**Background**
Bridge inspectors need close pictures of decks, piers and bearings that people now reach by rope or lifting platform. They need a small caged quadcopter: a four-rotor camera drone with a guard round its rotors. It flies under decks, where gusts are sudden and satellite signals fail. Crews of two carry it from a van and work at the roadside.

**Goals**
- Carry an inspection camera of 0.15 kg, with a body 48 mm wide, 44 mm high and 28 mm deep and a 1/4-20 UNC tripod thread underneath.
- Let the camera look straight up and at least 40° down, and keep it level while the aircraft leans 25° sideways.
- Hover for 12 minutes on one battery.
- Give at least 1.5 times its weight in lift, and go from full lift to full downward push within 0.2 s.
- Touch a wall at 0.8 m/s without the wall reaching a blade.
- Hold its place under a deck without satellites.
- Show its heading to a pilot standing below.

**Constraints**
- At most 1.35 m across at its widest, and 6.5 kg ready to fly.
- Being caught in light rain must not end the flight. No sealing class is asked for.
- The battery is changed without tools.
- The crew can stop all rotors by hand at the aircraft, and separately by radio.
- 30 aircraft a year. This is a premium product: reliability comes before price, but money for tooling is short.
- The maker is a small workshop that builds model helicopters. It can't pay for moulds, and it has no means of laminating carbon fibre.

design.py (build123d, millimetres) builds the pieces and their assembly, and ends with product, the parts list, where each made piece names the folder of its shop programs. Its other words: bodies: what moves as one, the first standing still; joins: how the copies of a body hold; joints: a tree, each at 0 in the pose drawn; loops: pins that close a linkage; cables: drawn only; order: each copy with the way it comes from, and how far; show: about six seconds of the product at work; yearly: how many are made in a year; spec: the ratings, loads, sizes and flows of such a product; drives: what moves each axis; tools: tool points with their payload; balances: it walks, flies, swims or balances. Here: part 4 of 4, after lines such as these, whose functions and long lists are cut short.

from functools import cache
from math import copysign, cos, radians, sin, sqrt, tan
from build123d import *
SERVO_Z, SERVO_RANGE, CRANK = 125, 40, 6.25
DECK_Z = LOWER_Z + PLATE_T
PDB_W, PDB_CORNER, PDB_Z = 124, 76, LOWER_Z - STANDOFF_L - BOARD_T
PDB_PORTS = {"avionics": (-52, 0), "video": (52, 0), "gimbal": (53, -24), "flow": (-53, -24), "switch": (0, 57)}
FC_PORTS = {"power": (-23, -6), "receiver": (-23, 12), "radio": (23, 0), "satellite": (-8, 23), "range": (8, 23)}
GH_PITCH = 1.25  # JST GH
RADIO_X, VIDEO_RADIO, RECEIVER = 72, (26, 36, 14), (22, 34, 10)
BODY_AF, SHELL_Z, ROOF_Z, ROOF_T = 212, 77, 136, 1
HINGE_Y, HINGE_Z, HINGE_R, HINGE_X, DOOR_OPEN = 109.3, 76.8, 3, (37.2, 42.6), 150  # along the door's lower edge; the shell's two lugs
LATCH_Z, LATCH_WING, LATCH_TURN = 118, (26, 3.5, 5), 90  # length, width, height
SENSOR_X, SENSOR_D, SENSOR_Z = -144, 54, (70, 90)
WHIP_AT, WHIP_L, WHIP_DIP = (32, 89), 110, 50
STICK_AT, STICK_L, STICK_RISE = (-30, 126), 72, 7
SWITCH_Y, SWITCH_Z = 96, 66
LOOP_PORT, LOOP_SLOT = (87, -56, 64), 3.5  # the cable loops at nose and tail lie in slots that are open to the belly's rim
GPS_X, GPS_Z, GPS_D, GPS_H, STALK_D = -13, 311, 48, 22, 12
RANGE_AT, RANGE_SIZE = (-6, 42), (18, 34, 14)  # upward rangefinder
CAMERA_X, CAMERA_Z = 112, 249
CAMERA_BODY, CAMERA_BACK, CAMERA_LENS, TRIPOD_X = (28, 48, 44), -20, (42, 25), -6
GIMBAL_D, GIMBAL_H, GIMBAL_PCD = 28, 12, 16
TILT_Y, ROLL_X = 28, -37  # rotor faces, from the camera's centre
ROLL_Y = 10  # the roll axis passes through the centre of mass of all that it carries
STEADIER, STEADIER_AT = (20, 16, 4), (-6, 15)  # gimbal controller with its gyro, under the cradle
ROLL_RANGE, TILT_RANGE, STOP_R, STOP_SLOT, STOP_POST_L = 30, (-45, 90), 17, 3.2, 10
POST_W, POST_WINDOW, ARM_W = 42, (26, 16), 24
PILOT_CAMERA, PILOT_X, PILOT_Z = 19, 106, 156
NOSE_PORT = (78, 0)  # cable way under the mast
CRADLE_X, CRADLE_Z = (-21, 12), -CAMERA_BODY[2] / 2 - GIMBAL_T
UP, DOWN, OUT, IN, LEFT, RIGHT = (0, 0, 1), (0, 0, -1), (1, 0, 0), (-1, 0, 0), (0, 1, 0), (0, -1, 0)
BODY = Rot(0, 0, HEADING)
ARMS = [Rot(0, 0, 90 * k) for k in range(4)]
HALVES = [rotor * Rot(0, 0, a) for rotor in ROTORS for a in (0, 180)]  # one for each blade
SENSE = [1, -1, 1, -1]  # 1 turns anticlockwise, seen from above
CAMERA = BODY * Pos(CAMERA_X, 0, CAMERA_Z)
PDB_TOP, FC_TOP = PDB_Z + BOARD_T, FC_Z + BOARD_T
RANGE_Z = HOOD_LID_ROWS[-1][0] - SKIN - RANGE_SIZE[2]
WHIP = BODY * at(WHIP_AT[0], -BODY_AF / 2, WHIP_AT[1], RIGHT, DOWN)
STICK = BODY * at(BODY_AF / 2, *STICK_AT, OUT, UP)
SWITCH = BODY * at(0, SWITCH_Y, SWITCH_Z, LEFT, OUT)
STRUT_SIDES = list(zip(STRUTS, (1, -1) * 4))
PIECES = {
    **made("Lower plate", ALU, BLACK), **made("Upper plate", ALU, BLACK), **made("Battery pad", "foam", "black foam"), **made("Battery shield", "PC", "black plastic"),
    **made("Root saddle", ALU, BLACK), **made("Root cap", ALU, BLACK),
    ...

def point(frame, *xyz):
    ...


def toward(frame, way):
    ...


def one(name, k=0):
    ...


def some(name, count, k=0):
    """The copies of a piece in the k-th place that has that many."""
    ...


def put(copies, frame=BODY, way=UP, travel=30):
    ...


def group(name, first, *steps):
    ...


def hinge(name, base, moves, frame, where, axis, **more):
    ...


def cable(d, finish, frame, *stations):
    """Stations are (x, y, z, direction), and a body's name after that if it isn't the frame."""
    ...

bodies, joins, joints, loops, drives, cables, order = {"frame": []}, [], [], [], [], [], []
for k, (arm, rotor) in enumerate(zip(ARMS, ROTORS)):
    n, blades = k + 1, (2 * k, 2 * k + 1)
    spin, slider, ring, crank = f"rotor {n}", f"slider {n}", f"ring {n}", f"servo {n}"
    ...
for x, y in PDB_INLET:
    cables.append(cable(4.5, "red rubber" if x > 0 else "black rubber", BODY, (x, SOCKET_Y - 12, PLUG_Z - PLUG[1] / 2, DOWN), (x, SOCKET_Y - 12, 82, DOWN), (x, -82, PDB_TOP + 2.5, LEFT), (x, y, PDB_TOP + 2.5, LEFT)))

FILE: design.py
port = {name: (*xy, PDB_TOP) for name, xy in PDB_PORTS.items()} | {name: (*xy, FC_TOP) for name, xy in FC_PORTS.items()}
loop_x, loop_y, loop_z = LOOP_PORT
roll_x, radio_top, receiver_top = CAMERA_X + ROLL_X - GIMBAL_H + 3, DECK_Z + VIDEO_RADIO[2], DECK_Z + RECEIVER[2]
cables += [
    cable(2.8, "grey rubber", BODY, (*port["avionics"], UP), (-52, 0, 82, UP), (-44, -6, 125, UP), (-44, -6, 147, UP), (-33.5, -6, 157.5, OUT), (-23, -6, 147, DOWN), (*port["power"], DOWN)),
    *[cable(1, colour, BODY, (-66, y, receiver_top, UP), (-43, y, 128, UP), (-43, y, 146, UP), (-33, y, 156, OUT), (-23, y, 146, DOWN), (port["receiver"][0], y, FC_TOP, DOWN))
      for y, colour in zip([port["receiver"][1] + GH_PITCH * n for n in (-1, 0, 1)], ("red rubber", "black rubber", "white rubber"))],
    cable(1.6, "grey rubber", BODY, (*port["radio"], UP), (23, 0, 147, UP), (30.5, 0, 154.5, OUT), (38, 0, 147, DOWN), (38, 0, 130, DOWN), (64, 0, radio_top, DOWN)),
    cable(2.5, "black rubber", BODY, (GPS_X, 0, GPS_Z, DOWN), (GPS_X, 0, 240, DOWN), (*port["satellite"], DOWN)),
    cable(1.6, "grey rubber", BODY, (*RANGE_AT, RANGE_Z, DOWN), (0, 30, 205, DOWN), (*port["range"], DOWN)),
    cable(1.6, "grey rubber", BODY, (*port["video"], UP), (52, 0, 80, UP), (RADIO_X - VIDEO_RADIO[0] / 2, 0, 87, OUT)),
    cable(1.6, "black rubber", BODY, (PILOT_X - 7, 0, PILOT_Z, IN), (88, 0, PILOT_Z, IN), (NOSE_PORT[0], 0, PILOT_Z - 10, DOWN), (NOSE_PORT[0], 0, radio_top, DOWN)),
    cable(1.6, "black rubber", BODY, (0, SWITCH_Y - 12, SWITCH_Z, RIGHT), (-6, 70, 57, (-1, -2, -1)), (-12, 36, 52, RIGHT), (-6, 26, 50, OUT), (0, 34, 48, LEFT),
          (0, PDB_PORTS["switch"][1] - 6, 48, LEFT), (*PDB_PORTS["switch"], 54, UP), (*PDB_PORTS["switch"], PDB_Z, UP)),
    cable(1.2, "black rubber", BODY, (BODY_AF / 2 - 6, *STICK_AT, IN), (80, -12, radio_top, DOWN)),
    cable(1.2, "black rubber", BODY, (-RADIO_X, -10, receiver_top, UP), (-58, -30, 119, (1, -2, 0)), (-43, -62, 120, (1, -4, 0)), (-41, -86, 117, (0, -1, 0)), (-30, -96, 112, OUT), (20, -95, 105, (2, 0, -1)),
          (WHIP_AT[0], -93, 95, DOWN), (WHIP_AT[0], 6 - BODY_AF / 2, WHIP_AT[1], RIGHT)),
    cable(3, "black rubber", BODY, (SENSOR_X + 6, -19, SHELL_Z, RIGHT), (SENSOR_X + 6, -29, SHELL_Z, RIGHT), (-128, -52, 70, (2, -3, -1)), (-107, -66, 64, OUT),
          (-loop_x - 4, loop_y - 4, loop_z, (1, 1, 0)), (-loop_x + 8, loop_y + 8, loop_z, (1, 1, 0)), (*PDB_PORTS["flow"], PDB_TOP + 1.6, (1, 1, 0))),

    cable(3, "black rubber", BODY, (*PDB_PORTS["gimbal"], PDB_TOP + 1.6, (1, -1, 0)), (loop_x - 8, loop_y + 8, loop_z, (1, -1, 0)), (loop_x + 4, loop_y - 4, loop_z, (1, -1, 0)),
          (107, -66, 65, (4, 0, 1)), (123, -59, 88, UP), (118, -57, 124, (-1, 0, 3)), (92, -50, 152, (-3, 1, 2)), (56, -36, 186, (-1, 0, 5)), (53, -34, 228, UP),
          (roll_x, ROLL_Y - POST_W / 2 - 3, CAMERA_Z, LEFT), (roll_x, ROLL_Y - GIMBAL_D / 2, CAMERA_Z, LEFT)),
    cable(2, "black rubber", CAMERA, (ROLL_X - GIMBAL_H + 3, ROLL_Y, GIMBAL_D / 2, UP), (-28, 26, 40, (1, 1, 0)), (0, TILT_Y + GIMBAL_H - 3, GIMBAL_D / 2, DOWN, "roll")),
    cable(2, "black rubber", CAMERA, (0, TILT_Y + GIMBAL_H - 1, 0, RIGHT, "roll"), (0, CAMERA_BODY[1] / 2, 0, RIGHT, "tilt")),
    cable(1.2, "black rubber", CAMERA, (0, TILT_Y - 3, 0, OUT, "tilt"), (10, TILT_Y - 3, 0, OUT, "tilt"), (17, 24, -10, DOWN, "tilt"), (17, 20, -20, (0, -1, -3), "tilt"),
          (STEADIER_AT[0] + STEADIER[0] / 2, STEADIER_AT[1], CRADLE_Z - STEADIER[2] / 2, IN, "tilt")),
]

bodies["roll"] = ["Roll arm-1", "Gimbal rotor-1", "Gimbal stator-2", *some("Gimbal rotor screw", 4), *some("Gimbal stator screw", 4, 1), *some("Stop screw", 2), *some("Stop post", 2)]
bodies["tilt"] = ["Camera cradle-1", "Gimbal rotor-2", *some("Gimbal rotor screw", 4, 1), "Camera-1", "Camera glass-1", "Camera screw-1", "Gimbal controller-1"]
bodies["door"] = ["Battery door-1", "Latch washer-1"]
bodies["latch"] = ["Door latch-1", "Latch cam-1", "Latch screw-1"]
joints += [hinge("camera roll", "frame", "roll", CAMERA, (ROLL_X - GIMBAL_H / 2, ROLL_Y, 0), OUT, range=[-ROLL_RANGE, ROLL_RANGE]),
           hinge("camera tilt", "roll", "tilt", CAMERA, (0, TILT_Y + GIMBAL_H / 2, 0), RIGHT, range=list(TILT_RANGE)),
           hinge("door", "frame", "door", BODY, (0, HINGE_Y, HINGE_Z), IN, range=[0, DOOR_OPEN], after={"latch": LATCH_TURN}, holds_by=["Latch cam-1", "Shell-1"]),
           hinge("latch", "door", "latch", BODY, (0, BODY_AF / 2, LATCH_Z), LEFT, range=[0, LATCH_TURN], holds_by=["Latch washer-1", "Latch cam-1"])]
drives += [{"joint": name, "by": [one("Gimbal stator", k), one("Gimbal rotor", k)], "rated": 0.03, "peak": 0.06, "speed": 360, "brake": False} for k, name in enumerate(("camera roll", "camera tilt"))]
lamps = [(f"{colour} lens-{n}", f"{colour} lamp board-{n}") for colour in ("Green", "Red") for n in (1, 2)]
joins += [[lens_copy, other, "glue"] for lens_copy, board_copy in lamps for other in ("Belly-1", board_copy)]
joins += [[copy, "Shell-1", "press"] for copy in some("Door pin", 2)] + [["Camera glass-1", "Camera-1", "glue"]]
joins += [[copy, f"{plate}-1", "press"] for plate, count in (("Lower plate", 4), ("Upper plate", 12)) for copy in some(f"{plate} nut", count)]
joins += [[copy, "Upper plate-1", "glue"] for copy in some("Battery pad", 2)]
joins += [["Battery shield-1", copy, "glue"] for copy in some("Upper plate nut", 8)]  # with transfer tape
joins += [["Video radio-1", "Lower plate-1", "glue"], ["Receiver-1", "Lower plate-1", "glue"], ["Rangefinder-1", "Hood lid-1", "glue"], ["Satellite receiver-1", "Hood lid-1", "glue"],
          ["Gimbal controller-1", "Camera cradle-1", "glue"]]  # by adhesive tape

order += [
    group("power", "Power board-1", put(some("Arm fuse", 4) + some("Power socket", 4) + some("Control socket", 4)), put(some("Standoff", 4)), put(some("Power board screw", 4), way=DOWN)),
    group("tray", "Battery tray-1", put("Battery socket-1", way=RIGHT), put(some("Socket screw", 2), way=RIGHT)),
    group("shell", "Shell-1", *[put(one("Lock insert", k), arm, LEFT, 10) for k, arm in enumerate(ARMS)],
          put("Whip antenna-1", WHIP), put("Bulkhead nut-1", WHIP, DOWN, 10), put("Stick antenna-1", STICK), put("Bulkhead nut-2", STICK, DOWN, 10),
          put("Flow sensor-1", way=DOWN), put(some("Sensor screw", 2))),
    group("belly", "Belly-1", put([pair[0] for pair in lamps]), put([pair[1] for pair in lamps]), put("Safety switch-1", SWITCH), put("Bulkhead nut-3", SWITCH, DOWN, 14)),
    group("hood lid", "Hood lid-1", put("Rangefinder-1", way=DOWN, travel=40), put("Satellite receiver-1")),
    group("mast", "Mast-1", put("Pilot camera-1", way=OUT), put("Pilot camera screw-1", way=LEFT, travel=10), put("Pilot camera screw-2", way=RIGHT, travel=10),
          put(some("Damper", 4)), put(some("Lower damper screw", 4), way=DOWN, travel=12)),
    group("gimbal", "Roll arm-1", put(["Gimbal stator-1", "Gimbal rotor-1"], way=IN), put(some("Gimbal rotor screw", 4), way=OUT, travel=12),
          put("Stop post-1", way=IN), put("Stop screw-1", way=OUT, travel=25), put("Stop post-2", way=RIGHT, travel=20), put("Stop screw-2", way=LEFT),
          put(["Gimbal stator-2", "Gimbal rotor-2"], way=RIGHT), put(some("Gimbal stator screw", 4, 1), way=LEFT), put("Camera cradle-1", way=RIGHT),
          put(some("Gimbal rotor screw", 4, 1), way=RIGHT),
          put(["Camera-1", "Camera glass-1"], way=OUT, travel=60), put("Camera screw-1", way=DOWN, travel=10), put("Gimbal controller-1", way=DOWN)),
    group("door", "Battery door-1", put("Door latch-1", way=LEFT), put("Latch washer-1", way=RIGHT), put("Latch cam-1", way=RIGHT), put("Latch screw-1", way=RIGHT)),
    *[group(f"half guard {k}", f"@lobe {k + 1}", put(one("Guard link", k), ARMS[k], (-1, 1, 0)), put(f"@lobe {k + 2}", ARMS[k], (-1, 1, 0)),
            put(one("Guard link", k + 1), ARMS[k], (-1, -1, 0))) for k in (0, 2)],
    group("guard", "@half guard 0", put("@half guard 2", ARMS[0], (-1, -1, 0))),
    group("upper plate", "Upper plate-1", put(some("Upper plate nut", 12), way=DOWN), put([*some("Battery pad", 2), "Battery shield-1"], way=DOWN)),
    {"put": ["Lower plate-1"]}, put(some("Lower plate nut", 4)), put("@power", way=DOWN), put("@tray"), put(some("Tray screw", 4)), put(["Video radio-1", "Receiver-1"]),
    put(some("Root saddle", 4)), *[put(f"@arm {k + 1}", travel=60) for k in range(4)], put(some("Root cap", 4)), put(some("Clamp screw", 16), way=DOWN, travel=35),
    put(some("Power plug", 4) + some("Control plug", 4), travel=60),
    put("@upper plate"), put(some("Roof screw", 8)), put("@shell", travel=120), *[put(one("Lock screw", k), arm, LEFT, 15) for k, arm in enumerate(ARMS)],
    put(some("Soft mount", 4)), put("Flight controller-1"), put(some("Controller screw", 4)),
    put("@mast", travel=140), put(some("Mast screw", 4), travel=80), put("Gimbal frame-1"), put(some("Upper damper screw", 4), travel=80),
    put("@gimbal", way=OUT, travel=90), put(some("Gimbal stator screw", 4), way=IN),
    put("Hood-1", travel=140), put(some("Hood screw", 4), travel=110), put("@hood lid"), put(some("Hood lid screw", 2), travel=45),
    put("@belly", way=DOWN, travel=45), put(some("Belly screw", 4), way=DOWN, travel=40),
    put("@guard", travel=40), *[put(some("Guard screw", 2, s), strut, (0, 0, side), 16) for s, (strut, side) in enumerate(STRUT_SIDES)],
    *[put(f"@blade {b + 1}", half, OUT, 18) for b, half in enumerate(HALVES)], put(some("Blade bolt", 8)),
    *[{"put": [one("Blade nut", b)], "path": [[0, 0, -8], [70 * v for v in toward(half, LEFT)]]} for b, half in enumerate(HALVES)],
    put(["Battery-1", "Battery strap-1"], way=LEFT, travel=210),
    {"put": ["@door"], "path": [[0, 0, -2.8], [30 * v for v in toward(BODY, LEFT)]]}, put("Door pin-1", way=OUT, travel=12), put("Door pin-2", way=IN, travel=12),
]


def flight(turns, pitch, **camera):
    moves = {f"rotor {k + 1}": 360 * turns for k in range(4)} | {f"servo {k + 1}": SENSE[k] * SERVO_RANGE * share for k, share in enumerate(pitch)}
    return {"move": moves | {f"camera {axis}": angle for axis, angle in camera.items()}, "seconds": 1.3, "steady": True}


product = {
    "name": "Bridge inspection quadcopter with variable-pitch rotors",
    "yearly": 30,
    "pieces": PIECES, "bodies": bodies, "joins": joins, "joints": joints, "loops": loops, "drives": drives, "cables": cables, "order": order,
    "tools": [{"on": "Camera cradle-1", "at": point(CAMERA, 0, 0, 0), "payload_kg": 0.15}],
    "balances": True,
    "show": [{"light": True, "seconds": 0.3},
             flight(2, (0.9, 0.9, 0.9, 0.9)),
             flight(4, (0.5, 0.5, 0.5, 0.5), tilt=90),
             flight(6, (0.9, -0.4, -0.4, 0.9), tilt=45, roll=25),
             flight(8, (-0.4, 0.9, 0.9, -0.4), tilt=-40, roll=-25),
             flight(10, (0, 0, 0, 0), tilt=0, roll=0)],
    "spec": {"grams": 5000, "volts": 22.2, "watts": 900, "run_hours": 0.2,
             "loads": [{"on": "Rotor hub-1", "newtons": 26, "way": UP}]},  # a rotor's greatest thrust
}
